An online toy brand wants a dancing rotating toy robot for children from three years. It should spin on the spot, stand up and sink down again, and move its arms and legs, with music and lights. While it spins it should throw a small picture on the floor that children can chase.

It arrives assembled, in a parcel that will be dropped, and must work as soon as an adult fits the cells. Most complaints about such toys come from children who hold a limb or the whole toy while it runs. Neither may break it, and no joint may trap a finger. It is used indoors on hard, level floors.

The brand expects to sell 200,000 a year. The maker is a plastics moulder with hand assembly. It moulds one colour and one material per shot, and its benches have screwdrivers, small presses, glue and soldering irons, but no welding.

| Target | Value |
|---|---|
| Size in any pose | at most 300 wide, 90 deep, 250 mm high |
| Mass with cells | at most 450 g |
| Supply | 4.5 V from household cells, reached only with a tool |
| Play on one set | at least 4 h |
| Spin | 100 to 140 rpm, at least 6 turns at a stretch |
| Standing up | at least 15 mm |
| One dance cycle | 10 to 20 s |
| Push of a moving hand or foot when stopped | at most 10 N |
| Body or limb held while running | no damage |
| Pull on any part a child can grip | 70 N |
| Stable on a slope of | 5° |
| Drop on a hard floor | 1 m, nothing sharp or loose |
| Picture on the floor | at least 30 mm across |
| Standards | EN 71-1, ASTM F963, EN IEC 62115 |

---

**What has to turn, and against what**

The toy has two states. Spinning, it needs one central foot and nothing else on the floor. Standing, it needs its two feet. I allow 353 g with cells, but adding up the pieces brings me nearer 400 g, so I size the loads for 4 N.

The motor could sit in the foot. The lamps and speaker in the body would then need a slip ring. I put all the electrics in the body, which drives itself round a steel post fixed in a pedestal.

To change states, the pedestal could telescope, but that adds a second lifting drive, and the legs have to move anyway. So the legs do the lifting. The heel axle lies 59.9 mm from the hip. Spread, it is 52.8° from plumb and the wheel hangs 3.3 mm over the floor. Closed by 45°, it is 7.8° from plumb, and the body has risen 20 mm. The pedestal then idles in the air.

The heels travel inward by more than 35 mm under load, so they get 25 mm wheels with fore-and-aft axles. Plain heels at a friction of 0.5 would add 1 N × 52 mm = 52 mN m at each hip, on top of the 90 that the weight asks.

**One motor for both movements**

A second motor for the limbs would take about 0.15 A more. From 2 Ah cells that means 2 / 0.5 = 4 h, with no margin. It isn't needed, because the post always turns relative to the body. A worm on the post turns a 30-tooth wheel with a cam, so 30 turns make one dance.

The motor is a brushed 130 type, good for about 0.9 mN m at 5,700 rpm. Three spur stages, 10:30, 10:40 and 10:40, give 48:1, so 119 rpm and 0.9 × 48 × 0.7 = 30 mN m at the post. One dance takes 30 / 119 min = 15 s. A rubber pad 40.4 mm across holds the pedestal with roughly 0.5 × 4 N × 13.5 mm = 27 mN m. If running up asks for more, the pedestal skids briefly.

The cam lifts a yoke by 12.2 mm, and the yoke's four pins enter forks on the limbs. The hip pins sit 13.25 mm inside the hips and the shoulder pins 14.2 mm inside the shoulders, which gives swings of 49° and 46°. When the wheels touch down, each leg carries 2 N at 45 mm, so the yoke needs 2 × 2 × 45 / 13.25 = 13.6 N. The steepest part of the cam moves 8.4 mm per radian, hence about 115 mN m at the cam. The worm's lead angle is 3.3°, so it is only about 26% efficient: 115 / (30 × 0.26) = 15 mN m at the post, and about 20 with the slides' friction. The motor has 30. The same shallow angle lets the worm hold any pose.

A cam with a return spring would have to lift against that spring as well. I make the cam equally wide every way, 25.2 mm, and run it between two pins, so it drives up and down.

**When a child holds on**

A held limb must not stop the cam. The cam therefore moves a slide, and a coil spring in windows of slide and yoke takes the yoke along. It is fitted at 15 N and reaches 22 N at full travel, so the cam can finish its turn. A single stopped foot then feels 22 × 13.25 / 60 = 4.9 N with its fork level, and 4.9 / cos² 28.5° = 6.3 N with the fork at its steepest. The price is a thin margin: 15 N against 13.6.

If the body is merely held, the pad can skid. If it is also pressed down, or gripped together with the pedestal, it needs a clutch at the post. The output gear sits on six 35° dogs under the top sleeve, pressed there by a spring. I estimate that it slips at 58 mN m, and between 47 and 87 from greased to dry. That lies above the working 30 and below the 107 at which the motor stalls.

Each limb enters a round housing through a slot, and a sector on its tongue covers the slot as it swings. If the toy is pushed down or dropped upright, the body sinks 0.4 mm and lands on the pedestal's stem, which spares the gearbox.

**Shells, gears and what the moulds ask**

At 200,000 a year the plastic pieces are injection moulded, except the hands' films, which are cut from sheet. Head, torso, arms and legs are ABS halves parted on one plane through the post, with walls of 1.5 mm, or 1.3 in the limbs, and 1° of draft. The screws that close them enter from the back, so the front stays clean. With one colour per shot, the teal trim and the windows are separate pieces. Windows are polycarbonate, for knocks.

Acetal runs against nylon at every gear mesh, at the worm and at the cam. The post is 4 mm steel hexagon, sawn from bar, and turns in the gearbox on two acetal sleeves about 27 mm apart. Limbs turn on 2 mm steel pins.

**Cells, lamps and leads**

At 0.35 A, AAA cells of about 1 Ah would last under 3 h. Three AA cells of 2 Ah last 5.7 h. They stand in the back, so motor, cam and yoke go in front of the post to balance them.

Seven 3 mm LEDs light eyes, chest, flanks and hands. Each hand is a projector: LED, film, and a lens of 6.4 mm focal length that enlarges 13 times, so a 3 mm lit spot becomes about 39 mm. It is in focus only with the arms spread, which is when the body spins.

The board hangs on two rails of the gearbox and reaches from the top of the torso through the neck into the head. Supply, motor, speaker and lamps have four kinds of plug that don't mate with each other. The hand leads pass through a channel in each shoulder tongue, with a loop for the swing. The motor has its own resettable fuse, which trips at 0.4 A.

Lightly loaded, the motor would spin the toy at up to 7,800 / 48 = 162 rpm, above the limit of 140. The board therefore drives it in pulses. In the short pauses it reads the voltage that the turning motor makes itself, and holds that at 4.5 × 5,700 / 7,800 = 3.3 V, hence the motor near 5,700 rpm. The model's board carries only its sockets so far; the circuit for this, the lamps and the music has yet to be drawn and tried.

**Putting it together**

The front gearbox half lies open and takes worm wheel, motor, post and gears. The rear half closes it, and cam, yoke and slide go on its front. The rear torso shell then takes contacts, switch, hinge pins, finished limbs, gearbox and flank windows. The front shell follows, then board, head, pedestal and door. Only the cells are left to the adult. The shells open again by their screws. The door has one captive screw in a brass insert.

**Check against the brief**

- Size: met, about 265 of 300 wide, 77 of 90 deep, 220 of 250 mm high when standing.
- Mass: 353 to about 400 g of 450; met on estimate, to be weighed.
- Supply: met, 4.5 V behind a screwed door.
- Play: 5.7 h by calculation, to be tested. That empties the cells, and the toy slows down before.
- Spin: met by calculation on fresh cells, once the board's circuit holds 119 rpm. A motor whose own voltage is 10% off still gives 108 to 132 rpm. The board can only slow the motor, though: with 4 V left in the cells, full load brings it down to (7,800 × 4 / 4.5 − 2,100) / 48 = 101 rpm. Below 4 V, full load misses the 100. Spinning without lifting asks less. To be tested, on worn cells too; if it drops under 100 within the 4 h, the motor must be wound for more speed, which the board can hold back. The wheels clear the floor by 6.8 mm at most, of which play may take about 4. That leaves 8 to 10 turns, where 6 are asked: met.
- Standing up: 20 mm by geometry; with only 15 N in the spring against 13.6, to be tested. If the yoke lags, the spring must be stronger.
- Dance cycle: 15 s at nominal voltage, to be tested on worn cells.
- Push of a stopped limb: met by calculation, up to 6.3 N at a foot and about 5.3 at a hand from the spring, to which the toy's weight can add about 2 as it sinks. That makes 8.3 N at most, under the 10.
- Held while running: spring and clutch cover it; the clutch's scatter is to be tested.
- Pull of 70 N: missed. One limb forced against another bypasses the spring, and pins and forks bear about 150 N, which is 150 × 14.2 / 73 = 29 N at a hand. Fore and aft, 70 N at the toe gives 70 × 71 / 112 = 44 MPa in the leg's neck, right at the yield of ABS. At a hand's outer edge it gives 70 × 75 / 96 = 55 MPa in the arm's neck, which is above it. I kept the tongues slim, but before release tongues, pins, forks, yoke and the gearbox posts that guide it must be made strong enough for 70 N. The worst grip is a toe, 87 mm from the hip: 70 × 87 / 13.25 = 460 N on a pin, which may cost weight and wider slots. The model still lacks this strengthening. Glued caps and pressed wheels are to be tested.
- Slope: I estimate tipping at about 10° in both stances, with the centre of mass some 3 mm behind the post. To be tested. When it stands, though, its free wheels let it roll sideways down such a slope. That isn't tipping, but the brand has yet to be asked whether it counts as stable. If it doesn't, the wheels need some drag, and the yoke's spring the force to overcome it.
- Drop: to be tested, also in the parcel, which is still to be designed.
- Finger traps: sectors cover the slots, and the limbs run 0.6 mm from their housings; to be tested. The gap between heels and pedestal admits a finger and closes to about 2 mm: missed. The legs must close less, so that at least 12 mm stay open; with the body rising 15 mm instead of 20, about 15 mm would.
- Picture: met, about 13 × 3 = 39 mm against 30, while the arms are spread. Whether it is bright enough to chase in a lit room is to be tested.
- Standards: to be tested, and not passed while the pull falls short.
- Volume: moulding suits 200,000 a year; not costed.

design.py (build123d, millimetres) builds the pieces and their assembly, and ends with product, the parts list, where each made piece names the folder of its shop programs. Its other words: bodies: what moves as one, the first standing still; joins: how the copies of a body hold; joints: a tree, each at 0 in the pose drawn; holds_by: the pair that keeps a setting, or hand, or load; flexible: thin and springy; couples: gears, screws, belts and cables; followers: pushed along until they touch; springs: their two ends; cables: drawn only; order: each copy with the way it comes from, and how far; show: about six seconds of the product at work; set: formed after fitting; window: a spring in windows of both bodies; pushed: stays until it is moved on; yearly: how many are made in a year; spec: the ratings, loads, sizes and flows of such a product; drives: what moves each axis. Part 1 of 3:

FILE: design.py
import math
from bisect import bisect
from functools import cache
from itertools import accumulate

from build123d import *


# ---------------------------------------------------------------- sizes
# x runs to the robot's left, y to its back, z up. Every shell parts at y = 0; points are (x, z). Limbs are sized as the left ones, spread.
FRONT, REAR = -1, 1
WALL, LIMB_WALL = 1.5, 1.3
DRAFT, CORE_DRAFT = 1, 0.7  # of walls; of bosses, ribs and bores
GAP = 0.15  # between mouldings that lie in each other
RUN, PLAY, TIGHT = 0.2, 0.06, 0.08  # on the diameter: of a moulded bearing, of a glued or pinned seat, and of a bore pressed on a knurl
LEAD_IN = 0.4  # of seats, ribs and pins that meet in assembly
LIP, HELMET_LAND, TORSO_LAND = 0.9, 0.75, 0.68  # height of the rear halves' lip; what the front halves keep outside it
SCREW_D, PILOT_D, BOSS_D, WELL_D, WELL_BORE = 2.3, 1.9, 4.6, 7.4, 5  # tapping screws, their bosses and the wells that sink them
MEET, NOSE = 2, 1  # the y at which a boss meets its well, and how far the well grips it
LED_SEAT = 3.06  # for a 3 mm LED, which is glued in
PIN_D, PIN_L, HINGE_DRAFT = 2, 20, 5  # hinge pins, and the taper of their bosses

# Sculpted bodies. Upright ones have rows (z, half width, depth, fullness); limbs have a frame (x, z, angle) and rows (along, from, to, depth, fullness).
# Each back is like its front
HEAD = [(131, 34, 24, 2.6), (132.5, 38, 27.5, 2.6), (136, 42.5, 31, 2.6), (141, 47, 34, 2.6), (148, 50, 36.5, 2.6), (158, 51.5, 38, 2.6), (168, 51, 37.5, 2.5), (176, 48.5, 35, 2.5),
        (183, 44.5, 31.5, 2.4), (189, 38.5, 26.5, 2.3), (193.5, 31, 21, 2.2), (196.5, 23, 15.5, 2.1)]
TORSO = [(32, 7, 9, 2.4), (33.3, 13, 16, 2.6), (35.5, 18, 21, 2.9), (38.5, 22.5, 24.5, 3.2), (44, 26.5, 28, 3.4), (52, 29.5, 30.5, 3.4), (59, 32.5, 31.5, 3.1), (65, 35.3, 32.3, 2.8), (70, 37, 33.3, 2.7),
         (80, 39, 35.4, 2.6), (91, 42, 36.7, 2.6), (99, 46.5, 37, 2.6), (107, 50, 36.9, 2.6), (115, 51.5, 36, 2.6), (122, 50.5, 33.2, 2.6), (126.5, 47, 29.3, 2.6), (129.3, 42, 26, 2.6), (130.8, 35, 23, 2.6)]
HIP, HIP_BALL, HIP_SWING = (25, 52), (15, 21, 3), 45  # a ball is (radius, depth, fullness)
SHOULDER, SHOULDER_BALL, SHOULDER_SWING = (44, 112), (14.5, 19, 2.6), 42
LIMB_GAP, OVERSWING = 0.6, 4.4  # the limbs rise this many degrees further while the body spins
LEG, ARM = (*HIP, -19), (*SHOULDER, -2)
TONGUE, HIP_NECK, SHOULDER_NECK = 3, 6.5, 6  # each half's thickness at the fork, and where it leaves the torso
TONGUE_W, FORK_W, SHIELD, CHANNEL, ROOT_RIB = 10, (9.2, 11), 65, 2.6, 3.1  # widths, the fork's at waist and prongs; half the angle of the finger shield; the neck's core; the ribs' place beside it

THIGH = LEG, [(9, -8, 15, 11, 2.3), (12.5, -12, 18.5, 15.5, 2.3), (17, -15.7, 21, 18.5, 2.3), (22, -17.5, 22.3, 20, 2.3), (25, -17.3, 22, 20, 2.3), (26.8, -16.2, 21, 19, 2.3), (27.5, -14.5, 19, 17.3, 2.3)]
THIGH_COLLAR = (18.2, 0.5)  # radius about the hip, and height
KNEE = LEG, [(21, -13, 18.5, 15.5, 2.3), (29, -13.8, 20.3, 16.6, 2.3), (37, -14, 21, 16.8, 2.3)]
BOOT = LEG, [(30, -14.5, 22, 17.5, 2.5), (30.7, -16.2, 24.3, 19.5, 2.5), (33, -18.3, 26, 21.3, 2.6), (38, -21.8, 26.5, 23.3, 2.8), (46, -25.5, 26.3, 25, 3), (53, -26.5, 25.3, 25.6, 3),
             (58.5, -25, 23.4, 25.3, 2.9), (62, -21.5, 20.6, 23.5, 2.8), (64, -17, 16, 19.5, 2.7)]
SOLE = (112, 52, 231)  # along from the toe to the heel; "from" is up
FOOT = SOLE, [(-1, -5, 3, 3, 2.2), (0.5, -10.5, 8.5, 7.5, 2.2), (3.5, -15, 13, 11.5, 2.2), (9, -19.5, 17.5, 15.5, 2.2), (16, -23, 21, 19, 2.2), (28, -23, 21, 22.2, 2.3), (37, -19.5, 17.5, 23.8, 2.6), (43, -17, 15, 24.2, 2.8)]
WELT = SOLE, [(-2, -3.2, 3.2, 3.5, 3), (-0.5, -4, 4, 8.5, 4), (2.5, -4.2, 4.2, 12.7, 5), (8.5, -4.2, 4.2, 16.8, 5), (16, -4.2, 4.2, 20.4, 5), (28, -4.2, 4.2, 23.5, 5), (44, -4.2, 4.2, 25.5, 5)]
ANKLE, HEEL_R, BOOT_FACE = (70.2, 20.8), 12.6, 24.5
AXLE, AXLE_L, WHEEL_D, WHEEL_W, WHEEL_Y, ARCH_R = (72.7, 15.8), 43, 25, 12, 10, 13.5
CARRIER_R, CARRIER_W, CARRIER_BORE, WEB = 11.6, 18.4, 14, 2
CARRIER_TOP = 22  # where its rim ends, inside the boot
THIGH_SCREW, CARRIER_SCREWS = (47.3, 47.5), [(60, 30.5), (81.5, 35)]
SPIKES = [[(7.2, 5.2), (11.8, 19.8), (10.8, 20.2), (4.4, 7.4)], [(3.8, 7.7), (8.3, 17.6), (7.4, 18.1), (1, 8.4)]]  # from the ankle
CLOCK_PEG = (7.3, 10)  # under the longer spike

UPPER_ARM = (0, 0, 0), [(54, 104, 120, 8.5, 2.6), (61, 103.5, 120, 9, 2.6), (71, 103, 119, 9, 2.6)]
FOREARM = (0, 0, 0), [(63.5, 104.5, 113.5, 4.5, 2.2), (65, 100.5, 117.5, 8, 2.2), (69, 96.3, 121, 10.7, 2.3), (75, 93, 123, 12.5, 2.3), (83, 91, 123.5, 14.3, 2.3), (92, 91, 122, 14.5, 2.3), (100, 92.5, 119.3, 13.7, 2.3),
                      (106, 94, 116.3, 12.8, 2.3), (111, 95, 113.3, 12, 2.3)]
CUFF = [(113, 115), (107, 109.5), (102.5, 104), (99.8, 97), (99.8, 88), (116, 88)]  # where the forearm ends on the hand
HAND = (0, 0, 0), [(95, 95.5, 114.5, 10, 2.8), (104, 94, 113, 10.8, 2.8), (112, 94, 110.5, 11.2, 2.8), (119, 94, 108.2, 11, 2.8), (122, 94, 106.5, 10.3, 2.8), (124.3, 94, 103, 9, 2.8), (125.3, 95, 100.5, 7, 2.8)]
FINGERS = (0, 0, 0), [(105, 97, 113.4, 5, 3.5), (112, 96, 111.7, 5.6, 3.5), (119, 95, 109.5, 5.8, 3.5), (123, 94, 107.8, 5.8, 3.5), (125.6, 94, 103.7, 5.6, 3.5), (127, 95, 100, 4.5, 3.5)]
THUMB = (0, 0, 0), [(100, 101.5, 104.3, 1.2, 2.2), (101.5, 100, 105.7, 2.6, 2.2), (105, 99.5, 106.5, 3.3, 2.2), (111, 100, 106.3, 3.3, 2.2), (113.3, 101, 105.3, 2.4, 2.2), (114.3, 102.2, 104.2, 1.1, 2.2)]
THUMB_Y = -10.3
ELBOW, ELBOW_R, ELBOW_FACE = (67.3, 110.6), 9.3, 13
ARM_PANEL = [(70, 110), (78, 109.8), (86, 109.8), (91.5, 111), (95, 115), (96.3, 121), (96, 128), (83, 130), (73, 127), (70, 119)]
LAMP, LAMP_R, LAMP_TILT = (115.6, 79.4), 23, (-10, -7)  # centre and radius of the hand lamp's dome; its lean about x and y
LAMP_RIM, LAMP_RIM_Z, LAMP_BORE, LAMP_LED_Z = 17, 10.6, 15.6, 21.6  # radii, and heights over the dome's centre
FILM_D, FILM_T, FILM_Z = 6.4, 0.2, 15.7
LENS_R, LENS_Z = 7, (-3.6, -0.9)  # both faces' radius, and their crowns under the rim: a focal length of 6.4 throws the film 13 times as large on the floor
FOREARM_SCREW, WRIST_SCREW, LUG = (82, 101), (103, 105.8), 3.6  # LUG: the thickness of the hand cover's lug
CAP_D, CAP_H, PEG_D, PEG_L = 18, 2, 4, LIMB_WALL

VISOR = [(0, 139.5), (18, 140.1), (31, 141.8), (38, 144.6), (42, 150), (43.2, 158.5), (42.2, 168), (38.5, 176), (32, 181.5), (24, 184.7), (17, 185.7), (13.2, 184.2), (9.6, 179.6), (6, 176.7), (0, 176.2)]
FLANGE, MASK_AT, MASK_WALL, DIFFUSER_WALL = 1.8, 2.9, 1, 1.1
VISOR_BACK, BROW_BACK = -17.8, -21.8  # where their edges are blunted
EYE, DOT, DOT_PITCH = (22.3, 158), (2.6, 1.6), (4, 3.2)  # middle of an eye's lowest row
DOTS = [(s * column, row) for s in (1, -1) for column, row in ((2.5, 0), (2.5, 1), (2.5, 2), (1.5, 2), (1.5, 3), (0.5, 3))]
EYE_LED, EYE_LED_Y, DIFFUSER_X = (22.3, 163), -21, 35.5
MASK_SCREW, MASK_TAB_Y, MASK_REST = (0, 181.3), -24.2, (30, 146)
BROW = [(6.8, 181.5), (8.4, 182.3), (10.2, 186), (10.1, 187.5), (8.9, 192.4), (7.3, 193.4)]
BROW_WINDOW, BROW_PEG, BROW_PEG_D, BROW_H = [(6.9, 185.4), (6.3, 189.9)], (8.5, 186.5), 1.8, 1.2
CROWN, CROWN_PEG, CROWN_HEAD = (22.3, 15, 3.4), (11, 3), 5  # half width, half depth, height; a peg's x and diameter, and its head
EAR_Z, EAR_X, EAR_WALL, EAR_D, EAR_H, EAR_HOLE, EAR_FLATS = 157, 50.3, 2.8, 27.2, 6.5, 22, 27.8
HELMET_SCREWS = [(0, 188.5), (31.5, 136.8), (-31.5, 136.8)]
NECK, NECK_Z, NECK_FLANGE = (22, 20.5), (129.6, 133, 134.5), 25  # half width and depth; foot, flange and top
SPEAKER_AT, SPEAKER_Y, SPEAKER_D = (0, 163), 31, 28

CHEST, CHEST_R, CHEST_OVAL, CHEST_Y, CHEST_FLOOR, CHEST_EAR = (0, 100.4), 14.8, 1.1, -37.3, -28, 19.5
CHEST_PLATE = [(0, 80), (9.5, 82.3), (15.5, 88.5), (18.6, 98), (19.9, 110), (21.7, 118.8), (26, 123.6), (33, 126), (38, 128.3), (38, 135), (20, 137), (0, 137)]
BELT_PLATE = [(6, 42), (7.6, 43.3), (9, 49), (10.2, 54.6), (11.3, 60.3), (9.3, 64.6)]
RELIEF, SEAM, WAIST_Z, CHEST_BEVEL_TOP = 0.7, 0.5, 68.7, 125.4
CHEST_ARCS = [(10.7, 79.8, 76.3), (9.8, 75.7, 72.9)]  # half width, height of the ends and of the middle
CHEVRONS = [(6, 58.3, 3.7, 55.1), (5.6, 51, 3.9, 48.6)]
BELT_VENT, VENT_DEPTH = [(13.2, 62.2, 64.9), (17, 62.7, 65.1), (21, 63.3, 65.2), (25, 63.9, 65.4)], 0.5  # x, lower and upper edge
FLANK = [(25.4, 70.3), (26.6, 78.5), (29, 84.5), (33.5, 88.8), (39, 91), (50, 91.3), (50, 69.6)]
FLANK_RIB, FLANK_LED = 4, (32.7, 81)
COLLAR_D, COLLAR_Z = 10.5, 26.8
TORSO_SCREWS = [(39, 124.3), (27.6, 61), (7.5, 37.3)]  # and mirrored

PEDESTAL = [(20.3, 1), (19.2, 11.4), (18.6, 11.6), (17.9, 13.8), (17.3, 14), (16.6, 15.4), (11, 20.2), (3.4, 22.8)]  # (radius, z)
STEM_D, STEM_TOP, STEM_GAP, POST_HOLE = 6.6, 30.6, 0.4, 5.4  # pushed down or dropped, the body lands on the stem with a step in its collar
PEDESTAL_RIBS = 3
PAD_D, PAD_H, PAD_HOLE = 40.4, PEDESTAL[0][1], 6  # the pedestal's screw is reached through the hole

# Back: battery bay, door, switch, board
PACK, PACK_Y = [(16, 49.5), (24.4, 57), (24.4, 123), (20.5, 127)], 30.5
BAY, BAY_Y, BAY_WALL = (22.5, 60, 116.6), 15.2, 1.3  # half width, bottom, top; floor
CELL_D, CELL_L, CELL_PITCH, CELL_Y = 14.3, 50.3, 14.9, 22.5
DOOR_Z, DOOR_T, DOOR_SCREW, DOOR_HOOK, DOOR_SLIDE = 54, 1.2, (0, 121.3), (6, 12), 2.5
DOOR_THREAD, DOOR_WAIST, DOOR_INSERT, INSERT_Y = (2.5, 8, 3), 1.8, (3.5, 4), 27.1  # diameter, length and threaded length of the captive screw; its brass insert, and how deep that lies
STRIP, CONTACT_H, CONTACT_LEG, PIP_D, PIP_H = 0.3, 14, 2, 2.8, 0.7
BRIDGE_W, TERMINAL_W, CONTACT_TOE, CONTACT_TAIL, CONTACT_NOTCH, FOLD_R = 28, 12, 3.8, 5, 0.5, 0.15
CELLS = [(CELL_PITCH, -1), (0, 1), (-CELL_PITCH, -1)]  # x, and the end of the bay at which plus lies
CELL_SPRING_D, CELL_WIRE, CELL_SPRING_L = 5.4, 0.5, BAY[2] - BAY[1] - 2 * (STRIP + 0.1) - PIP_H - CELL_L
SWITCH_AT, SWITCH_Y, SWITCH_EAR, SWITCH_TRAVEL, SWITCH_LEVER = (0, 45.5), 21, 9.5, 4, 3.5
BOARD, BOARD_Z, BOARD_Y, BOARD_T = (38, 41), 119.5, 5, 1.2  # its origin is the middle of its lower edge
RAILS, BOARD_HOLE = (-4, 12), 38  # it lies on two rails of the gearbox, and is screwed to their tops, inside the helmet
# JST's ZH, XH and PH and Molex's PicoBlade, none of which mates with another: pitch, hole, the socket's width, depth and height, and the height of its plug
ZH, XH, PH, PICOBLADE = (1.5, 0.73, 4.5, 3.5, 4.5, 5.6), (2.5, 1, 7.4, 5.75, 7, 9.8), (2, 0.75, 5.9, 4.5, 6, 8), (1.25, 0.5, 4.25, 3.2, 4.2, 5.7)
SOCKET_ROWS = (24, 32)
SOCKETS = {"left hand": (-15, 0, ZH), "left flank": (-8.5, 0, ZH), "supply": (0, 0, XH), "right flank": (8.5, 0, ZH), "right hand": (15, 0, ZH),
           "left eye": (-15, 1, ZH), "motor": (-7.5, 1, PH), "speaker": (0.5, 1, PICOBLADE), "chest": (8, 1, ZH), "right eye": (15, 1, ZH)}  # x, row, kind
LEAD_D, LED_LEGS, SWITCH_PINS = 0.8, 1.25, 4.5

# Gearbox; its teeth, bearings, cam and guides are greased
MODULE, PINION, FIRST_WHEEL, SECOND_WHEEL, OUTPUT_WHEEL, WORM_WHEEL = 0.5, 10, 30, 40, 40, 30
PLUS_FORM, MINUS_FORM = (0.2, 1.15, 1.2), (-0.2, 1, 1.45)  # profile shift, addendum and dedendum, in modules; long teeth stay in mesh through the bearings' play
BACKLASH, SPREAD = 0.05, 0.05  # off each tooth; added to each centre distance
SECOND_X = -(MODULE * (PINION + OUTPUT_WHEEL) / 2 + SPREAD)  # the first step gear stands over the post
MOTOR_ANGLE, MOTOR_AWAY = -53, MODULE * (PINION + FIRST_WHEEL) / 2 + SPREAD
MOTOR_X, MOTOR_Y = MOTOR_AWAY * math.cos(math.radians(MOTOR_ANGLE)), MOTOR_AWAY * math.sin(math.radians(MOTOR_ANGLE))
MOTOR_D, MOTOR_FLATS, MOTOR_L, MOTOR_TAG = 20.1, 15.1, 25, (6.4, 8.2, -23.5)
CASE_X, CASE_Z, CASE_Y, CASE_WALL, CASE_CORNER = 25.5, (65.6, 109), 12.8, 1.2, 6
CASE_SCREWS, CRADLE_SCREWS, CASE_EAR = [(-17.5, 76), (18, 93)], [(-7.5, 116), (19.6, 116)], (29.5, 95)
CASE_EAR_ROOT, LEDGES, LEDGE_H, LEDGE_Y = 13, (15, BAY[0] + BAY_WALL / 2), 6, 3.5  # the torso's ledges: x of those under and over the case; height; front end
POST_AF, POST_Z, JOURNAL_D = 4, (15.5, 95.5), 7
POST_L, POST_END, POST_TAP, POST_DRILL = POST_Z[1] - POST_Z[0], 1.7, 5.5, 8  # POST_END: the radius at which its chamfers begin
CROSS_PIN, CROSS_PIN_Z = (1.5, 6), (67.1, 90.7)  # spring pins through worm and top sleeve; the lower bearing and the output gear shut them in
WORM_D, WORM_Z, WORM_TURNS = 8.6, (65, 69.2, 82.3), 7  # pitch diameter; foot of the journal, foot and top of the worm
CLUTCH_Z, OUTPUT_Z, SLEEVE_Z = 87.5, 89, (92, 93.3, 96.4)
DOGS, DOG_R, DOG_H, DOG_TIP, DOG_RAMP = 6, 5.8, 0.7, 0.4, 35
SECOND_Z, FIRST_Z, GEAR_TOP, PINION_Z = (88.1, 92.8, 100, 102.5), (99.7, 103.3), 106, 102.3
SHAFT_TOP, SHAFTS = 107.9, (10, 22)
CAM_AT = (WORM_D / 2 + MODULE * (WORM_WHEEL / 2 + PLUS_FORM[0]), 76)
LIFT, OVERRUN = 11, 1.2  # the yoke's travel up and down from here; with the overrun the wheels clear the floor by more than all the play lets them sink
CAM_BASE, CAM_RISE, CAM_RAMP = 6.5, LIFT + OVERRUN, 130
CAM_ANGLE = 360 - CAM_RAMP / 2 + CAM_RAMP * math.acos(1 - 2 * OVERRUN / CAM_RISE) / math.pi  # of its nose; it stands the overrun short of its low dwell
CAM_Y, CAM_SHAFT, CAM_FLATS, CAM_SEAT = (13.1, 15.1, 16.9), 6, 4.6, 6.4  # back, web and rim, in front of the parting
CLUTCH_SPRING_D, CLUTCH_WIRE = 7.6, 0.6

# The cam moves the slide, and a spring that lies in windows of both takes the yoke along; depths are in front of the parting
FOLLOWER_D, YOKE_PIN, YOKE_POST = 5, 4.8, 8
FOLLOWER = (CAM_AT[0], CAM_AT[1] + CAM_BASE + OVERRUN + (FOLLOWER_D + RUN) / 2)
RETURNER = (CAM_AT[0], FOLLOWER[1] - 2 * CAM_BASE - CAM_RISE - FOLLOWER_D - RUN)  # under the cam, which is as wide every way
HIP_PIN, SHOULDER_PIN = (11.75, 46), (29.8, 108)  # the yoke's pins: the cam's rise swings the limbs through their ranges
YOKE_Y, YOKE_FLOOR, TOP_BAR, CROSSHEAD = (13.1, 20.7), 15.3, (13, 3.4), (7.4, 3.6, 12.6)  # back and front; height and thickness; height, back and front
SPINE = [(-7.3, 42.3), (-7.3, 106.5), (-24.6, 106.5), (-24.6, 59), (-21.5, 56.4), (-17.8, 55.5), (-17.8, 45), (-15.45, 42.3)]
GUIDES, GUIDE_LONG = [(-20.25, 73), (-20.25, 100), (21, 98)], 2  # the gearbox's posts; the first two are oblong
SLIDE_Y = (YOKE_Y[1] + RUN, YOKE_Y[1] + RUN + 2)
SLIDE = [(-24.6, 59), (-21.5, 56.4), (-17, 55.8), (-15, 45), (-2, 45), (10, 52.2), (14.5, 52.2), (16.9, 54.6), (16.9, 87.2), (14.5, 89.6), (8, 89.6), (4, 87), (-4, 87), (-8, 97), (-15, 97), (-17.2, 83),
         (-17.2, 79.8), (-21.5, 79.8), (-24.6, 77.2)]  # its tails, above and below, lie on the yoke's spine; its top dips under the chest lamp's legs
TRAY = [(-6.7, 45.6), (-2.2, 45.6), (9.8, 52.8), (14, 52.8), (15.6, 54.4), (15.6, 60.4), (9, 60.4), (7.2, 62.2), (7.2, 80), (9, 81.8), (15.6, 81.8), (15.6, 87.2), (14, 88.8), (8.2, 88.8), (4.2, 86.2), (-6.7, 86.2)]
TRAY_Y, TRAY_WALL, TRAY_FLOOR = CAM_Y[2] + 2 * RUN, 1.8, 2  # the slide's hollow back, which reaches round the cam's hub and up to its rim
GUIDE_TOPS = [SLIDE_Y[1] + RUN, YOKE_Y[1] + RUN, YOKE_Y[1] + RUN]
RELEASE_D, RELEASE_WIRE, RELEASE_X, RELEASE_Y, RELEASE_Z = 7, 0.7, -12.6, 19, (59, 87)
BLADE, SPIGOTS, SPIGOT = (3.1, 3), (8, 4), (2.6, 3)  # width and height; lengths of the lower and the upper one; their width and depth


# ---------------------------------------------------------------- sculpting
def tan(degrees):
    return math.tan(math.radians(degrees))


def at(frame, along, across):
    """The point (x, z) in a frame (x, z, angle)."""
    x, z, angle = frame
    c, s = math.cos(math.radians(angle)), math.sin(math.radians(angle))
    return x + along * c - across * s, z + along * s + across * c


def xz(point, y=0):
    return Vector(point[0], y, point[1])


def both(*points):
    return [(s * x, z) for x, z in points for s in (1, -1)]


def upright(rows):
    return (0, 0, 90), [(z, -half, half, depth, n) for z, half, depth, n in rows]


def cross_section(frame, row, tilt):
    """Half a superellipse across the frame. It starts 1 behind the parting and leans in, for draft."""
    along, low, high, depth, n = row
    mid, half, lean = (low + high) / 2, (high - low) / 2, depth * tan(1.5 * DRAFT)
    fine = []
    for k in range(401):
        c, rise = math.cos(k * math.pi / 400), math.sin(k * math.pi / 400) ** (2 / n) if 0 < k < 400 else 0
        y = 1 - (depth + 1) * rise
        fine.append(xz(at(frame, along - tilt * y, mid + (half - lean * rise) * math.copysign(abs(c) ** (2 / n), c)), y))
    run = [0, *accumulate((b - a).length for a, b in zip(fine, fine[1:]))]
    spots = [(bisect(run, s := run[-1] * k / 12) - 1, s) for k in range(1, 12)]
    points = [fine[0], *(fine[i] + (fine[i + 1] - fine[i]) * ((s - run[i]) / (run[i + 1] - run[i])) for i, s in spots), fine[-1]]
    ways = [way.normalized() * (run[-1] / 12) for way in (fine[1] - fine[0], fine[-1] - fine[-2])]
    return Wire([Edge.make_spline(points, ways, parameters=list(range(13)), scale=False), Edge.make_line(fine[-1], fine[0])])


def shrunk(rows, inset):
    """The rows of the surface that lies inset further in."""
    out = []
    for k, row in enumerate(rows):
        normals = []
        for i, sign in ((1, -1), (2, 1), (3, 1)):
            chords = [Vector(b[0] - a[0], sign * (b[i] - a[i])).normalized() for a, b in zip(rows[max(k - 1, 0):k + 1], rows[max(k, 1):k + 2])]
            way = sum(chords, Vector()).normalized()
            normals.append((-way.Y, way.X, sign))
        shift = inset if k == 0 else -inset if k == len(rows) - 1 else -inset * sum(n[0] for n in normals) / 3
        out.append((row[0] + shift, *(row[i + 1] - sign * (inset + a * shift) / b for i, (a, b, sign) in enumerate(normals)), row[4]))
    return [out[0], *(r for r in out[1:-1] if out[0][0] + 0.3 < r[0] < out[-1][0] - 0.3), out[-1]]


def even(rows):
    """Rows at even steps, on curves that pass through the given ones and never overshoot them."""
    steps = [math.hypot(b[0] - a[0], max(abs(v - u) for u, v in zip(a[1:4], b[1:4]))) for a, b in zip(rows, rows[1:])]
    rates = [[(v - u) / h for u, v in zip(a, b)] for a, b, h in zip(rows, rows[1:], steps)]
    slopes = [rates[0], *([2 * p * q / (p + q) if p * q > 0 else 0 for p, q in zip(a, b)] for a, b in zip(rates, rates[1:])), rates[-1]]
    out, count = [], 2 * len(rows)
    for i in range(count):
        s, k = i * sum(steps) / (count - 1), 0
        while k < len(steps) - 1 and s > steps[k]:
            s, k = s - steps[k], k + 1
        t, h = s / steps[k], steps[k]
        out.append([(1 + 2 * t) * (1 - t) ** 2 * a + t * (1 - t) ** 2 * h * p + t * t * (3 - 2 * t) * b + t * t * (t - 1) * h * q for a, b, p, q in zip(rows[k], rows[k + 1], slopes[k], slopes[k + 1])])
    return out


def slab(y0, y1):
    return Solid.make_box(600, abs(y1 - y0), 600, Plane((-300, min(y0, y1), -200)))


def sculpt(shape, inset=0):
    """The front half of a smooth body through its rows."""
    frame, rows = shape
    rows = even(shrunk(rows, inset))
    loft = Solid.make_loft([cross_section(frame, row, tan(DRAFT) * (1 - 2 * k / (len(rows) - 1))) for k, row in enumerate(rows)])
    return loft.cut(slab(0, 5))


def ball(centre, size, inset=0):
    """The front half of a joint's round housing."""
    radius, depth, n = size[0] - inset, size[1] - inset, size[2]
    turns = [math.radians(t) for t in (0, 4, 14, 30, 45, 60, 76, 86, 90)]
    points = [((radius - depth * tan(DRAFT) * math.sin(t)) * abs(math.cos(t)) ** (2 / n), -depth * math.sin(t) ** (2 / n)) for t in turns[:-1]]
    with BuildPart() as housing:
        with BuildSketch():
            with BuildLine():
                Spline(*points, (0, -depth), tangents=((-tan(DRAFT), -1), (-1, 0)))
                Polyline((0, -depth), (0, 0), (radius, 0))
            make_face()
        revolve(axis=Axis.Y)
    return housing.part.moved(Pos(xz(centre)))


def rod(centre, d, y0, y1, draft=0):
    """A round along y, d across at y0, that widens toward y1 by draft degrees."""
    plane, length = Plane(xz(centre, y0), x_dir=(0, 0, 1), z_dir=(0, y1 - y0, 0)), abs(y1 - y0)
    return Solid.make_cone(d / 2, d / 2 + length * tan(draft), length, plane) if draft else Solid.make_cylinder(d / 2, length, plane)


def bar(a, b, wide, y0, y1):
    """A round-ended bar from a to b, drawn along y from y0; it narrows on the way, for draft."""
    with BuildPart() as drawn:
        with BuildSketch(Plane(xz(a, y0), x_dir=xz(b) - xz(a), z_dir=(0, y1 - y0, 0))):
            with Locations((math.dist(a, b) / 2, 0)):
                SlotCenterToCenter(math.dist(a, b), wide)
        extrude(amount=abs(y1 - y0), taper=CORE_DRAFT)
    return drawn.part


def contour(points, y, grow, curve):
    """A closed line through points, moved out by grow. curve: True for one smooth curve, or how many of the first points lie on one."""
    ring = [Vector(*p) for p in points]
    sense = math.copysign(1, sum(a.cross(b).Z for a, b in zip(ring, ring[1:] + ring[:1])))
    moved = []
    for a, b, c in zip(ring[-1:] + ring, ring, ring[1:] + ring[:1]):
        before, after = ((q - p).normalized().cross(Vector(0, 0, sense)) for p, q in ((a, b), (b, c)))
        p = b + (before + after) * (grow / (1 + before.dot(after)))
        moved.append(Vector(p.X, y, p.Y))
    knots = [0, *accumulate((b - a).length for a, b in zip(ring, ring[1:] + ring[:1]))]
    if curve is True:
        return Wire([Edge.make_spline(moved, periodic=True, parameters=knots)])
    if curve:
        return Wire([Edge.make_spline(moved[:curve], parameters=knots[:curve]), *(Edge.make_line(a, b) for a, b in zip(moved[curve - 1:], moved[curve:] + moved[:1]))])
    return Wire.make_polygon(moved)


def prism(points, y0, y1, draft=-DRAFT, grow=0, curve=0):
    """An outline drawn along y from y0 to y1; it widens on the way by draft degrees."""
    return Solid.make_loft([contour(points, y0, grow, curve), contour(points, y1, grow + abs(y1 - y0) * tan(draft), curve)], ruled=True)


def tipped(points, y0, y1, lead=LEAD_IN):
    """An outline drawn along y, with draft, and a lead-in round its end at y0."""
    return Solid.make_loft([contour(points, y0, -lead, 0), contour(points, y0 + math.copysign(1.5 * lead, y1 - y0), 0, 0), contour(points, y1, abs(y1 - y0) * tan(CORE_DRAFT), 0)], ruled=True)


def pointed(centre, d, y0, y1, lead):
    """A pin along y, with draft, and a lead-in round its end at y0."""
    full = y0 + math.copysign(lead, y1 - y0)
    return rod(centre, d, full, y1, CORE_DRAFT).fuse(rod(centre, d, full, y0, -40))


def oblong(x0, x1, z0, z1):
    return [(x0, z0), (x1, z0), (x1, z1), (x0, z1)]


def around(point, wide, high):
    return oblong(point[0] - wide / 2, point[0] + wide / 2, point[1] - high / 2, point[1] + high / 2)


def mirrored(half):
    """A whole outline from its left half."""
    return half + [(-x, z) for x, z in half[::-1] if x]


def flipped(points):
    return [(-x, z) for x, z in points]


def axle_x(z, d, x0, x1):
    return Solid.make_cylinder(d / 2, abs(x1 - x0), Plane((x0, 0, z), x_dir=(0, 0, 1), z_dir=(x1 - x0, 0, 0)))


def axle_z(x, d, z0, z1):
    return Solid.make_cylinder(d / 2, z1 - z0, Plane((x, 0, z0)))


def sided(shape, side):
    return shape if side == FRONT else shape.mirror(Plane.XZ)


def depth_at(skin, point, spread=0):
    """How far from the parting a skin lies over a point: the least within spread."""
    spots = [(point[0] + spread * dx, point[1] + spread * dz) for dx, dz in (((1, 0), (-1, 0), (0, 1), (0, -1)) if spread else ((0, 0),))]
    return min(max(-p.Y for p, _ in skin.find_intersection_points(Axis(xz(spot), (0, -1, 0)))) for spot in spots)


def groove(skin, rays, deep, high=0.4, ruled=False):
    """A V groove through the places where rays leave a skin; it is open to high above it."""
    hits = [min(skin.find_intersection_points(ray), key=lambda hit: hit[0].Y) for ray in rays]
    ways = [(b[0] - a[0]).normalized() for a, b in zip(hits, hits[1:])]
    sections = []
    for (point, normal), before, after in zip(hits, ways[:1] + ways, ways + ways[-1:]):
        across = (before + after).cross(normal) * ((deep + high) / (1 + before.dot(after)))
        sections.append(Wire.make_polygon([point - normal * deep, point + normal * high + across, point + normal * high - across]))
    return Solid.make_loft(sections, ruled)


def forward(points):
    return [Axis(xz(p), (0, -1, 0)) for p in points]


def sampled(outline, keep):
    """Points at even steps on a smooth outline, as far as keep holds for them."""
    line = contour(outline, 0, 0, True)
    points = [(p.X, p.Z) for p in (line @ (k / 80) for k in range(80))]
    first = next(k for k, p in enumerate(points) if not keep(*p))
    return [p for p in points[first:] + points[:first] if keep(*p)]


# ---------------------------------------------------------------- features that the shells share
def boss(point, tip, side, d=BOSS_D):
    """A boss that stands on the wall of that side and ends at y = tip."""
    return rod(point, d, tip, side * 45, CORE_DRAFT)


def screw_hole(point, mouth, floor):
    """The pilot hole of a tapping screw, with its lead-in."""
    way = math.copysign(1, floor - mouth)
    return rod(point, PILOT_D, mouth + way * 0.3, floor, -CORE_DRAFT).fuse(rod(point, PILOT_D, mouth + way * 0.3, mouth - way * 0.1, 40))


def pilot(skin, point, tip, side, wall=WALL):
    """A boss is cored down toward the wall."""
    return screw_hole(point, tip, side * min(depth_at(skin(wall), point, PILOT_D / 2) + 0.3, side * tip + 18))


def well(point):
    return boss(point, MEET - NOSE, REAR, WELL_D)


def tie(point, z):
    """Closes the slit between a well and the wall above or below it."""
    return prism(oblong(point[0] - 2.7, point[0] + 2.7, point[1], z), MEET - NOSE + 0.3, 40, CORE_DRAFT)


def well_bore(point):
    """The room for a screw's head, its shank, and the tip of the boss that it goes into."""
    return rod(point, WELL_BORE, MEET + WALL, 45, CORE_DRAFT).fuse(rod(point, SCREW_D + 0.2, MEET - 0.5, MEET + WALL + 0.5), rod(point, BOSS_D + 0.12, MEET, -1, 5))


def hollowed(outer, room, inside, side):
    """A half shell with bosses and ribs; those that reach past the parting stand free there."""
    beyond = slab(0, -side * 30)
    proud = [s & beyond for s in inside if s.bounding_box().min.Y < -0.01 and s.bounding_box().max.Y > 0.01]
    shell = outer.cut(room.cut(*inside))
    return shell.fuse(*proud) if proud else shell


def rim(skin, inset, high):
    """What lies within a skin's line on the parting, drawn out toward the front."""
    return Solid.extrude(skin(inset).faces().sort_by(Axis.Y)[-1], (0, -high, 0))


def lip(skin, land, breaks):
    """The rear half's lip, which enters the front half."""
    return rim(skin, land + 0.06, LIP).cut(rim(skin, WALL, LIP + 1), *(prism(b, 1, -3, 0) for b in breaks))


def tongue_slot(frame, swing, neck, side, grow=0):
    """The slot in which a limb's tongue swings; its ends are the stops."""
    raised, middle, lowered = [(*frame[:2], frame[2] + turn) for turn in (OVERSWING, -swing / 2, -swing)]
    edge = TONGUE_W / 2 + 0.1
    return prism([at(raised, 7, edge), at(raised, 17, edge), at(middle, 21, 0), at(lowered, 17, -edge), at(lowered, 7, -edge)], -2 * side, side * (neck + 0.3 + grow), -CORE_DRAFT, grow + 0.02)


def fork_frame(pivot, pin):
    return *pivot, math.degrees(math.atan2(pin[1] - pivot[1], pin[0] - pivot[0]))


def tongue(frame, ball_size, neck, pin):
    """The front half of the lever on a limb: its hub turns on the hinge pin, its fork takes the yoke's pin, and its shield shuts the slot against fingers."""
    pivot, fork = frame[:2], fork_frame(frame[:2], pin)
    nearest, tip = pivot[0] - pin[0], math.dist(pivot, pin) + 2.4
    length, shield = ball_size[0] + LIMB_GAP + 1, 2 * (ball_size[0] - WALL - 0.5)
    flank = [(0, FORK_W[0] / 2), (nearest - 4.2, FORK_W[0] / 2), (nearest - 2.5, FORK_W[1] / 2), (tip, FORK_W[1] / 2)]
    sector = prism([pivot, at(frame, length, -length * tan(SHIELD)), at(frame, length, length * tan(SHIELD))], 0, -neck)
    with BuildPart() as lever:
        with BuildSketch(Plane.XZ):
            Polygon(*(at(fork, along, -across) for along, across in flank), *(at(fork, *p) for p in flank[::-1]), align=None)
            with Locations(pivot):
                Circle(TONGUE_W / 2 + 0.2)
                Rectangle(length, TONGUE_W, frame[2], align=(Align.MIN, Align.CENTER))
                Circle(PIN_D / 2 + 0.1, mode=Mode.SUBTRACT)
            with Locations(at(fork, nearest + 4.6, 0)):
                SlotCenterToCenter(10, YOKE_PIN + 0.3, fork[2], mode=Mode.SUBTRACT)
        extrude(amount=TONGUE)
        add(prism([at(frame, *p) for p in oblong(3.4, length, -TONGUE_W / 2, TONGUE_W / 2)], -TONGUE, -neck, -2))
        add(rod(pivot, shield, 0, 1 - neck, -2.5).cut(rod(pivot, shield - 2.6, 0, -neck, CORE_DRAFT)) & sector)
        split(bisect_by=Plane.YZ.offset(lever.part.bounding_box().min.X + 0.55))  # a land for the gate
    return lever.part


def oval(shape, stretch=CHEST_OVAL):
    """A round about z, stretched along y."""
    return shape.transform_geometry(Matrix([[1, 0, 0, 0], [0, stretch, 0, 0], [0, 0, 1, 0], [0, 0, 0, 1]]))


def teeth(count, form):
    """A spur gear's involute outline, with a tooth on +x."""
    (shift, addendum, dedendum), pitch = form, MODULE * count / 2
    base, tip, root = pitch * math.cos(math.radians(20)), pitch + MODULE * addendum, pitch - MODULE * dedendum

    def flank(r, way, turn):
        pressure = math.acos(min(base / r, 1))
        half = (MODULE * (math.pi / 2 + 2 * shift * tan(20)) - BACKLASH) / (2 * pitch) + tan(20) - math.radians(20) - math.tan(pressure) + pressure
        return Vector(r * math.cos(turn + way * half), r * math.sin(turn + way * half))

    low, edges = max(base, root), []
    for k in range(count):
        turn, after = 2 * math.pi * k / count, 2 * math.pi * (k + 1) / count
        for way in (-1, 1):
            edges.append(Edge.make_three_point_arc(*(flank(r, way, turn) for r in (low, (low + tip) / 2, tip))))
            if root < base:
                edges.append(Edge.make_line(flank(root, way, turn), flank(base, way, turn)))
        edges += [Edge.make_line(flank(tip, -1, turn), flank(tip, 1, turn)), Edge.make_line(flank(root, 1, turn), flank(root, -1, after))]
    return Face(Wire(edges))


def toothed(count, form, z0, z1):
    return Solid.extrude(teeth(count, form).moved(Pos(0, 0, z0)), (0, 0, z1 - z0))


def turned(*points):
    """A body of revolution about z, from its (radius, z) corners."""
    return Solid.revolve(Face(Wire.make_polygon([(r, 0, z) for r, z in points])), 360, Axis.Z)


def hexagon(across, z0, z1, draft=0):
    ends = [((across / 2 + (z - z0) * tan(draft)) / math.cos(math.radians(30)), z) for z in (z0, z1)]
    return Solid.make_loft([Wire.make_polygon([(r * math.cos(k * math.pi / 3), r * math.sin(k * math.pi / 3), z) for k in range(6)]) for r, z in ends], ruled=True)


# ---------------------------------------------------------------- skins: the front half of each link, inset from its outer face
@cache
def dome(inset=0):
    return sculpt(upright(HEAD), inset)


@cache
def head_skin(inset=0):
    flat = EAR_X - inset * EAR_WALL / WALL
    with BuildPart() as skin:
        add(dome(inset))
        if not inset:  # seats for the ears
            add([axle_x(EAR_Z, EAR_D - 1, s * 45, s * 53) & slab(0, -20) for s in (1, -1)])
        add([prism(oblong(s * flat, s * 60, 125, 195), 0, -30, DRAFT) for s in (1, -1)], mode=Mode.SUBTRACT)
    return skin.part


@cache
def trunk(inset=0):
    return sculpt(upright(TORSO), inset)


@cache
def torso_skin(inset=0):
    with BuildPart() as skin:
        add(trunk(inset))
        add([ball(c, HIP_BALL, inset) for c in both(HIP)] + [ball(c, SHOULDER_BALL, inset) for c in both(SHOULDER)])
    return skin.part


@cache
def back_skin(inset=0):
    """The torso's back is flattened to a pack that holds the cells"""
    with BuildPart() as skin:
        add(torso_skin(inset))
        add(prism(mirrored(PACK), -PACK_Y - 1, -12, DRAFT, -inset))
        add(slab(inset - PACK_Y, -50), mode=Mode.SUBTRACT)
    return skin.part


@cache
def arm_skin(inset=0):
    root = inset * WALL / LIMB_WALL  # the wall that carries the tongue is thicker
    with BuildPart() as skin:
        add(sculpt(FOREARM, inset).cut(prism(CUFF, 1, -20, DRAFT, inset)))
        if not inset:
            add(sculpt(FOREARM, -0.5) & prism(ARM_PANEL, 1, -20, grow=0.2, curve=True))
            add(groove(sculpt(FOREARM), forward(sampled(ARM_PANEL, lambda x, z: x > ELBOW[0] + 6 and z < 116.5)), SEAM / 2, 0.9), mode=Mode.SUBTRACT)
            add(sculpt(FINGERS))
        add(sculpt(UPPER_ARM, inset))
        add(sculpt(HAND, inset))
        add(rod(ELBOW, 2 * (ELBOW_R - inset), inset - ELBOW_FACE, 0, DRAFT))
        add([rod(SHOULDER, 2 * (SHOULDER_BALL[0] + LIMB_GAP + root), 1, -20, DRAFT), rod(LAMP, 2 * (LAMP_R + GAP + inset), 1, -20, DRAFT)], mode=Mode.SUBTRACT)
    return skin.part


@cache
def leg_skin(inset=0):
    root = inset * WALL / LIMB_WALL
    with BuildPart() as skin:
        add(sculpt(FOOT, inset))
        if not inset:
            add(sculpt(WELT))
        add(prism([at(SOLE, *p) for p in oblong(-10, 60, 0, 30)], 0, -30, DRAFT, inset), mode=Mode.SUBTRACT)
        add(sculpt(BOOT, inset))
        add(sculpt(KNEE, inset))
        add(sculpt(THIGH, inset))
        if not inset:
            collar = rod(HIP, 2 * THIGH_COLLAR[0], 1, -30, -DRAFT) & prism([at(LEG, *p) for p in oblong(0, 20, -9.5, 20)], 1, -30)  # it ends where the thigh closes on the pelvis
            add(sculpt(THIGH, -THIGH_COLLAR[1]) & collar)
            add(groove(sculpt(THIGH), forward([at((*HIP, LEG[2] + turn), THIGH_COLLAR[0] + 0.1, 0) for turn in range(-35, 50, 5)]), SEAM / 2, 0.9), mode=Mode.SUBTRACT)
        add(rod(ANKLE, 2 * (HEEL_R - inset), -BOOT_FACE - 2, 0, DRAFT))
        add([slab(inset - BOOT_FACE, -40), rod(HIP, 2 * (HIP_BALL[0] + LIMB_GAP + root), 1, -30, DRAFT)], mode=Mode.SUBTRACT)
    return skin.part


# ---------------------------------------------------------------- head
def visor_outline(grow):
    return prism(mirrored(VISOR), 1, -45, grow=grow + 0.5, curve=True)


def neck_opening(side, grow=0):
    return prism(oblong(-NECK[0], NECK[0], 128, NECK_Z[2]), -2 * side, side * (NECK[1] + GAP + grow), grow=GAP + grow + 0.04)


def helmet_notches(side, grow=0):
    """Half holes in the seam, for neck, ears and crown."""
    return [neck_opening(side, grow), *(axle_x(EAR_Z, EAR_HOLE + 2 * grow, s * 44, s * 56) for s in (1, -1)),
            *(axle_z(s * CROWN_PEG[0], CROWN_PEG[1] + GAP + 2 * grow, 191, 199) for s in (1, -1))]


def grille():
    return [prism(around((SPEAKER_AT[0], SPEAKER_AT[1] + k * 3.8), 2 * math.sqrt(11 ** 2 - (k * 3.8) ** 2), 1.9), SPEAKER_Y, 42) for k in range(-2, 3)]


def make_helmet_front():
    with BuildPart() as helmet:
        bead = dome(-0.5) & visor_outline(1.5)
        add(hollowed(head_skin().fuse(bead), head_skin(WALL), [boss(MASK_SCREW, MASK_TAB_Y, FRONT), *(boss(p, MEET, FRONT) for p in HELMET_SCREWS),
                                                               *(prism(oblong(x - 0.5, x + 0.5, 130, z), -LIP - 0.6, -40, CORE_DRAFT) for x, z in HELMET_SCREWS[1:])], FRONT))
        add(rim(head_skin, HELMET_LAND, LIP + 0.1).cut(*(boss(p, MEET, FRONT) for p in HELMET_SCREWS)), mode=Mode.SUBTRACT)
        add(visor_outline(0), mode=Mode.SUBTRACT)
        add(helmet_notches(FRONT), mode=Mode.SUBTRACT)
        add([pilot(head_skin, MASK_SCREW, MASK_TAB_Y, FRONT), *(pilot(head_skin, p, MEET, FRONT) for p in HELMET_SCREWS), *(rod(p, BROW_PEG_D, -20, -40) for p in both(BROW_PEG))], mode=Mode.SUBTRACT)
    return helmet.part


def make_helmet_rear():
    seat = rod(SPEAKER_AT, SPEAKER_D + 2.6, SPEAKER_Y - 1.5, 45, DRAFT).cut(rod(SPEAKER_AT, SPEAKER_D + 0.2, SPEAKER_Y, 20, DRAFT), rod(SPEAKER_AT, SPEAKER_D - 1.8, 25, 46, -DRAFT))
    with BuildPart() as helmet:
        add(hollowed(sided(head_skin(), REAR), sided(head_skin(WALL), REAR), [seat, *map(well, HELMET_SCREWS), *(tie(p, 128) for p in HELMET_SCREWS[1:]), *(boss(p, 0, REAR, 3.4) for p in both(MASK_REST))], REAR))
        add(lip(head_skin, HELMET_LAND, [around((0, NECK_Z[0]), 2 * NECK[0] + 1, 12), *(around(p, 12, EAR_HOLE + 1) for p in both((EAR_X, EAR_Z))), *(around(p, CROWN_PEG[1] + 1, 8) for p in both((CROWN_PEG[0], HEAD[-1][0])))]))
        add(helmet_notches(REAR), mode=Mode.SUBTRACT)
        add([*map(well_bore, HELMET_SCREWS), *grille()], mode=Mode.SUBTRACT)
    return helmet.part


def make_visor():
    with BuildPart() as visor:
        add(dome(WALL + 0.1) & visor_outline(FLANGE))
        add(dome(-0.2) & visor_outline(-GAP))
        add(dome(MASK_AT - 0.08), mode=Mode.SUBTRACT)
        add(dome(0.9) & visor_outline(-1.7), mode=Mode.SUBTRACT)
        add(slab(VISOR_BACK, 1), mode=Mode.SUBTRACT)
    return visor.part


def make_eye_mask():
    """Lets the light out as two arched rows of dots, and holds the visor in"""
    z, posts = MASK_SCREW[1], [boss(p, 0, FRONT, 3.2) for p in both(MASK_REST)]
    with BuildPart() as mask:
        add(dome(MASK_AT) & visor_outline(FLANGE))
        add(dome(MASK_AT + MASK_WALL).cut(prism(oblong(-3.2, 3.2, z - 4.3, z), MASK_TAB_Y + 1.4, -40, CORE_DRAFT), *posts), mode=Mode.SUBTRACT)
        add(slab(VISOR_BACK, 1).cut(*posts), mode=Mode.SUBTRACT)
        add(prism(oblong(-3, 3, z - 3.8, z + 3), MASK_TAB_Y, MASK_TAB_Y + 1.4, 0))
        add(rod(MASK_SCREW, SCREW_D + 0.2, -20, MASK_TAB_Y - 1), mode=Mode.SUBTRACT)
        add([prism(around((s * EYE[0] + column * DOT_PITCH[0], EYE[1] + row * DOT_PITCH[1]), *DOT), -22, -40, grow=0.15) for s in (1, -1) for column, row in DOTS], mode=Mode.SUBTRACT)
    return mask.part


def make_eye_diffuser():
    """A white pane behind the dots, with the sockets of the two eye lamps"""
    inset = MASK_AT + MASK_WALL + 0.08
    with BuildPart() as diffuser:
        add(dome(inset) & prism(oblong(-DIFFUSER_X, DIFFUSER_X, EYE[1] - 2.5, EYE[1] + 12), -10, -40))
        add(dome(inset + DIFFUSER_WALL).cut(*(boss(p, EYE_LED_Y - 1, FRONT, 5) for p in both(EYE_LED))), mode=Mode.SUBTRACT)
        add([rod(p, LED_SEAT, EYE_LED_Y - 3.8, y, draft) for p in both(EYE_LED) for y, draft in ((EYE_LED_Y, 0), (EYE_LED_Y - 7, -3))], mode=Mode.SUBTRACT)
    return diffuser.part


def make_brow_trim():
    with BuildPart() as trim:
        add(dome(-BROW_H) & prism(mirrored(BROW), -15, -40, grow=0.2))
        add(dome(-0.06).cut(*(rod(p, BROW_PEG_D - PLAY, -23, -40) for p in both(BROW_PEG))), mode=Mode.SUBTRACT)
        add([prism(mirrored(BROW_WINDOW), -20, -40, DRAFT), slab(BROW_BACK, 1)], mode=Mode.SUBTRACT)
    return trim.part


def make_crown():
    (wide, deep, high), peg, head, under = CROWN, CROWN_PEG[1] / 2, CROWN_HEAD / 2, -WALL - 0.2
    with BuildPart() as round_crown:
        with BuildSketch(Plane.XZ):
            with BuildLine():
                Polyline((wide - 4, -0.5), (wide + 0.05, -0.5), (wide - 0.1, 1))
                RadiusArc((wide - 0.1, 1), (14, 2), -90)
                Line((14, 2), (13.6, 2.5))
                TangentArc((0, high), (13.6, 2.5), tangent=(1, 0))
                Line((0, high), (0, high - 1.5))
                TangentArc((0, high - 1.5), (wide - 4, -0.5), tangent=(1, 0))
            make_face()
        revolve(axis=Axis.Z)
    with BuildPart() as crown:
        add(oval(round_crown.part, deep / wide))
        split(bisect_by=Plane.XY)
        with Locations((CROWN_PEG[0], 0), (-CROWN_PEG[0], 0)):  # headed pegs, trapped in the helmet's seam
            add(turned((0, 1.7), (head + 0.1, 1.7), (head, 0), (peg, 0), (peg, under), (head, under), (head - 0.1, under - 1.2), (0, under - 1.2)))
    return crown.part


def make_ear_cap():
    """z = 0 lies on the helmet; the groove below it straddles the seam."""
    r, neck, under = EAR_D / 2, EAR_HOLE / 2 - GAP, -EAR_WALL - 0.45
    with BuildPart() as ear:
        add(turned((0, EAR_H - 0.7), (6.6, EAR_H - 0.7), (7.2, EAR_H), (9.6, EAR_H), (r - 1.1, EAR_H - 2.3), (r, 0), (neck, 0), (neck, under), (neck + 1.4, under), (neck + 1.4, under - 1.1),
                   (neck - 1.2, under - 1.1), (neck - 1.4, EAR_H - 3.4), (neck - 2.6, EAR_H - 1.8), (0, EAR_H - 1.8)))
        add(axle_z(0, EAR_D + 2, 0.5, EAR_H).cut(hexagon(EAR_FLATS, 0, EAR_H + 1, -30)), mode=Mode.SUBTRACT)  # six facets
        with BuildSketch(Plane.XY.offset(EAR_H - 0.7)):  # a hub and spokes in the sunk face
            Circle(2.4)
            for angle in (0, 90):
                Rectangle(13.8, 1.3, angle)
        extrude(amount=0.5)
    return ear.part


# ---------------------------------------------------------------- torso
def throat(side, grow=0):
    return prism(oblong(WALL - NECK[0], NECK[0] - WALL, 126, 140), -3 * side, side * (NECK[1] - WALL + grow), grow=grow)


def flank_opening(grow=0):
    """The left flank window's outline, in the front half."""
    return prism(FLANK, 0, -40, grow=grow + 0.3, curve=5)


def torso_notches(side, grow=0):
    left = [tongue_slot(LEG, HIP_SWING, HIP_NECK, side, grow), tongue_slot(ARM, SHOULDER_SWING, SHOULDER_NECK, side, grow)]
    return [*left, *(s.mirror(Plane.YZ) for s in left), throat(side, grow), axle_z(0, STEM_D + 0.3 + 2 * grow, 20, STEM_TOP + STEM_GAP + grow), axle_z(0, POST_HOLE + 2 * grow, 20, 36)]


def flank_openings(side, grow=0):
    return [sided(flank_opening(grow), side), sided(flank_opening(grow).mirror(Plane.YZ), side)]


def neck_and_collar(side):
    foot, under, top = NECK_Z
    neck = prism(mirrored([(NECK[0], foot), (NECK[0], under), (NECK_FLANGE, under), (NECK_FLANGE, top + 0.2)]), 0, side * NECK[1])
    return [neck, axle_z(0, COLLAR_D, COLLAR_Z, TORSO[1][0] - 0.2) & slab(0, side * 10)]


def hinge_bosses(side):
    return [rod(p, 4.4, side * (TONGUE + 0.2), side * 40, HINGE_DRAFT) for p in both(HIP, SHOULDER)]


def hinge_holes(side):
    floor = side * (PIN_L / 2 + 0.1)
    return [rod(p, PIN_D + 0.02, floor, 0, CORE_DRAFT).fuse(rod(p, PIN_D + 0.1, side * (TONGUE + 0.6), side * TONGUE, 40), rod(p, 1.7, floor, side * 20, -CORE_DRAFT)) for p in both(HIP, SHOULDER)]


def waist_groove(start, end):
    """From start to end degrees round the front."""
    turns = [math.radians(start + (end - start) * k / 24) for k in range(25)]
    return groove(trunk(), [Axis((0, 0, WAIST_Z), (math.cos(t), -math.sin(t), 0)) for t in turns], SEAM)


def belt_vent():
    """A sunk wedge with sloping edges."""
    sections = []
    for x, *edges in BELT_VENT:
        low, high = (xz((x, z), -depth_at(trunk(), (x, z))) for z in edges)
        sections.append(Wire.make_polygon([point + Vector(0, y, s * y) for point, s, y in ((low, 1, -0.3), (low, 1, VENT_DEPTH), (high, -1, VENT_DEPTH), (high, -1, -0.3))]))
    return Solid.make_loft(sections)

def chest_marks():
    """Bevels round the chest plate and the buckle, stripes under the plate, vents on the belt and chevrons on its buckle."""
    bevels = [groove(trunk(), forward(sampled(mirrored(CHEST_PLATE), lambda x, z: z < CHEST_BEVEL_TOP)), SEAM / 2, RELIEF + 0.3),
              groove(trunk(), forward([(0, BELT_PLATE[-1][1]), *flipped(BELT_PLATE[::-1]), (0, BELT_PLATE[0][1]), *BELT_PLATE, (0.3, BELT_PLATE[-1][1])]), SEAM / 2, RELIEF + 0.7, True)]
    arcs = [groove(trunk(), forward([(w * k / 3, low + (end - low) * (k / 3) ** 2) for k in range(-3, 4)]), SEAM) for w, end, low in CHEST_ARCS]
    vents = [belt_vent(), belt_vent().mirror(Plane.YZ)]
    chevrons = [groove(trunk(-RELIEF), forward(mirrored([(x0, z0), (x1, z1)])), SEAM + 0.1, ruled=True) for x0, z0, x1, z1 in CHEVRONS]
    return bevels + arcs + vents + chevrons


def chest_opening():
    return oval(Solid.make_cone(CHEST_R + GAP + 0.1, CHEST_R + GAP - 0.04, 8)).moved(Pos(xz(CHEST, CHEST_Y + 5)) * Rot(90, 0, 0))


def make_torso_front():
    ears = both((CHEST_EAR, CHEST[1]))
    screws = [boss(p, MEET, FRONT) for p in both(*TORSO_SCREWS)]
    with BuildPart() as outside:
        add(torso_skin())
        add(trunk(-RELIEF) & prism(mirrored(CHEST_PLATE), -10, -45, grow=0.4, curve=True).cut(prism(oblong(-50, 50, 129.6, 150), 0, -50, DRAFT)))
        add(trunk(-RELIEF) & prism(mirrored(BELT_PLATE), -20, -40, grow=0.2))
        add([waist_groove(3, 177), *chest_marks()], mode=Mode.SUBTRACT)
    with BuildPart() as torso:
        add(hollowed(outside.part, torso_skin(WALL), [*screws, *hinge_bosses(FRONT), *(boss(p, CHEST_FLOOR, FRONT) for p in ears)], FRONT))
        add(neck_and_collar(FRONT))
        add(rim(torso_skin, TORSO_LAND, LIP + 0.1).cut(*screws, prism(around((0, COLLAR_Z), COLLAR_D, 20), 1, -3, 0)), mode=Mode.SUBTRACT)
        add([*torso_notches(FRONT), *flank_openings(FRONT), chest_opening()], mode=Mode.SUBTRACT)
        add([*hinge_holes(FRONT), *(pilot(torso_skin, p, MEET, FRONT) for p in both(*TORSO_SCREWS)), *(pilot(torso_skin, p, CHEST_FLOOR, FRONT) for p in ears)], mode=Mode.SUBTRACT)
    return torso.part


def bay(grow=0):
    return prism(oblong(-BAY[0], *BAY), BAY_Y - grow, PACK_Y + 2, CORE_DRAFT, grow)


def contact_places():
    """(x, which end of the bay, width) of the two bridges, then of the plus and the minus terminal."""
    return [(CELL_PITCH / 2, 1, BRIDGE_W), (-CELL_PITCH / 2, -1, BRIDGE_W), (CELL_PITCH, -1, TERMINAL_W), (-CELL_PITCH, 1, TERMINAL_W)]


def contact_leg_x(wide):
    return (wide - CONTACT_LEG) / 2 - CONTACT_NOTCH


def contact_z(end):
    return BAY[1] + 0.1 if end < 0 else BAY[2] - 0.1


def board_screws():
    return [(x, BOARD_Z + BOARD_HOLE) for x in RAILS]


def switch_screws():
    return both((SWITCH_EAR, SWITCH_AT[1]))


def ledge(x, z, way):
    """A rib on the bay's floor that bears on the gearbox's top (way 1) or bottom (-1); it follows the case's draft, and its end is a lead-in."""
    stations = [(LEDGE_Y, 0.9, LEDGE_H / 2), (LEDGE_Y + 1.2, 0.02, LEDGE_H / 2 + 0.4), (BAY_Y - 0.8, -0.15, LEDGE_H)]
    return Solid.make_loft([contour(oblong(x - 0.65 - y / 80, x + 0.65 + y / 80, z + way * near, z + way * far), y, 0, 0) for y, near, far in stations], ruled=True)


def gearbox_seat():
    """Ledges over and under the gearbox; gussets on the posts for its ears, and a web from each to the bay"""
    ledges = [ledge(s * x, z, way) for s in (1, -1) for x, z, way in zip(LEDGES, CASE_Z, (-1, 1))]
    gussets = [Solid.make_loft([contour(around(p, 1.3, BOSS_D - 1), CASE_WALL + 1, 0, 0), contour(around(p, 2, 16), 40, 0, 0)], ruled=True) for p in both(CASE_EAR)]
    webs = [prism(oblong(s * (BAY[0] + 0.5), s * CASE_EAR[0], CASE_EAR[1] - 0.65, CASE_EAR[1] + 0.65), BAY_Y - 1, 40, CORE_DRAFT) for s in (1, -1)]
    return ledges + gussets + webs


def door_block():
    return prism(oblong(-DOOR_INSERT[0], DOOR_INSERT[0], BAY[2] + 0.6, PACK[-1][1] - 0.6), INSERT_Y - DOOR_INSERT[1], PACK_Y, CORE_DRAFT)


def door_slot(grow=0):
    """The loosened screw's thread slides in it with the door. The insert is set from inside, against its edges."""
    return bar(DOOR_SCREW, (DOOR_SCREW[0], DOOR_SCREW[1] + DOOR_SLIDE - 0.2), DOOR_THREAD[0] + 0.4 + 2 * grow, PACK_Y, INSERT_Y)


def make_torso_rear():
    posts = [*((p, CASE_WALL) for p in both(CASE_EAR)), *((p, SWITCH_Y + 0.5) for p in switch_screws())]
    dividers = [prism(around((s * CELL_PITCH / 2, (BAY[1] + BAY[2]) / 2), 1.3, 40), BAY_Y - 0.5, BAY_Y + 3) for s in (1, -1)]
    breaks = [around((0, NECK_Z[0]), 2 * NECK[0] + 0.4, 12), around((0, COLLAR_Z), COLLAR_D + 0.4, 20), *(oblong(s * 30, s * 50, FLANK[-1][1] - 0.4, FLANK[-2][1] + 0.3) for s in (1, -1))]
    with BuildPart() as torso:
        add(hollowed(sided(back_skin().cut(waist_groove(3, 44), waist_groove(136, 177)), REAR), sided(back_skin(WALL), REAR),
                     [bay(BAY_WALL), door_block(), *gearbox_seat(), *map(well, both(*TORSO_SCREWS)), *(tie(p, 134) for p in both(TORSO_SCREWS[0])), *hinge_bosses(REAR), *(boss(p, y, REAR) for p, y in posts)], REAR))
        add(lip(torso_skin, TORSO_LAND, breaks))
        add(neck_and_collar(REAR))
        add([*torso_notches(REAR), *flank_openings(REAR), bay().cut(*dividers)], mode=Mode.SUBTRACT)
        add([*hinge_holes(REAR), *map(well_bore, both(*TORSO_SCREWS)), *(pilot(back_skin, p, y, REAR) for p, y in posts), door_slot(),
             rod(DOOR_SCREW, DOOR_INSERT[0] - TIGHT, INSERT_Y, INSERT_Y - DOOR_INSERT[1] - 1)], mode=Mode.SUBTRACT)
        add([prism(around(SWITCH_AT, SWITCH_LEVER + SWITCH_TRAVEL + 0.8, SWITCH_LEVER + 0.8), 24, 32),
             *(prism(oblong(s * DOOR_HOOK[0], s * DOOR_HOOK[1], DOOR_Z, DOOR_Z + DOOR_SLIDE + 1.5), PACK_Y - WALL - 0.5, PACK_Y + 1, 0, GAP) for s in (1, -1)),
             *(prism(around((x + s * contact_leg_x(wide), contact_z(end) - end * STRIP / 2), CONTACT_LEG + 0.1, STRIP), BAY_Y - BAY_WALL - 1, BAY_Y + 1, 0, 0.05)
               for x, end, wide in contact_places() for s in (1, -1))], mode=Mode.SUBTRACT)
    return torso.part
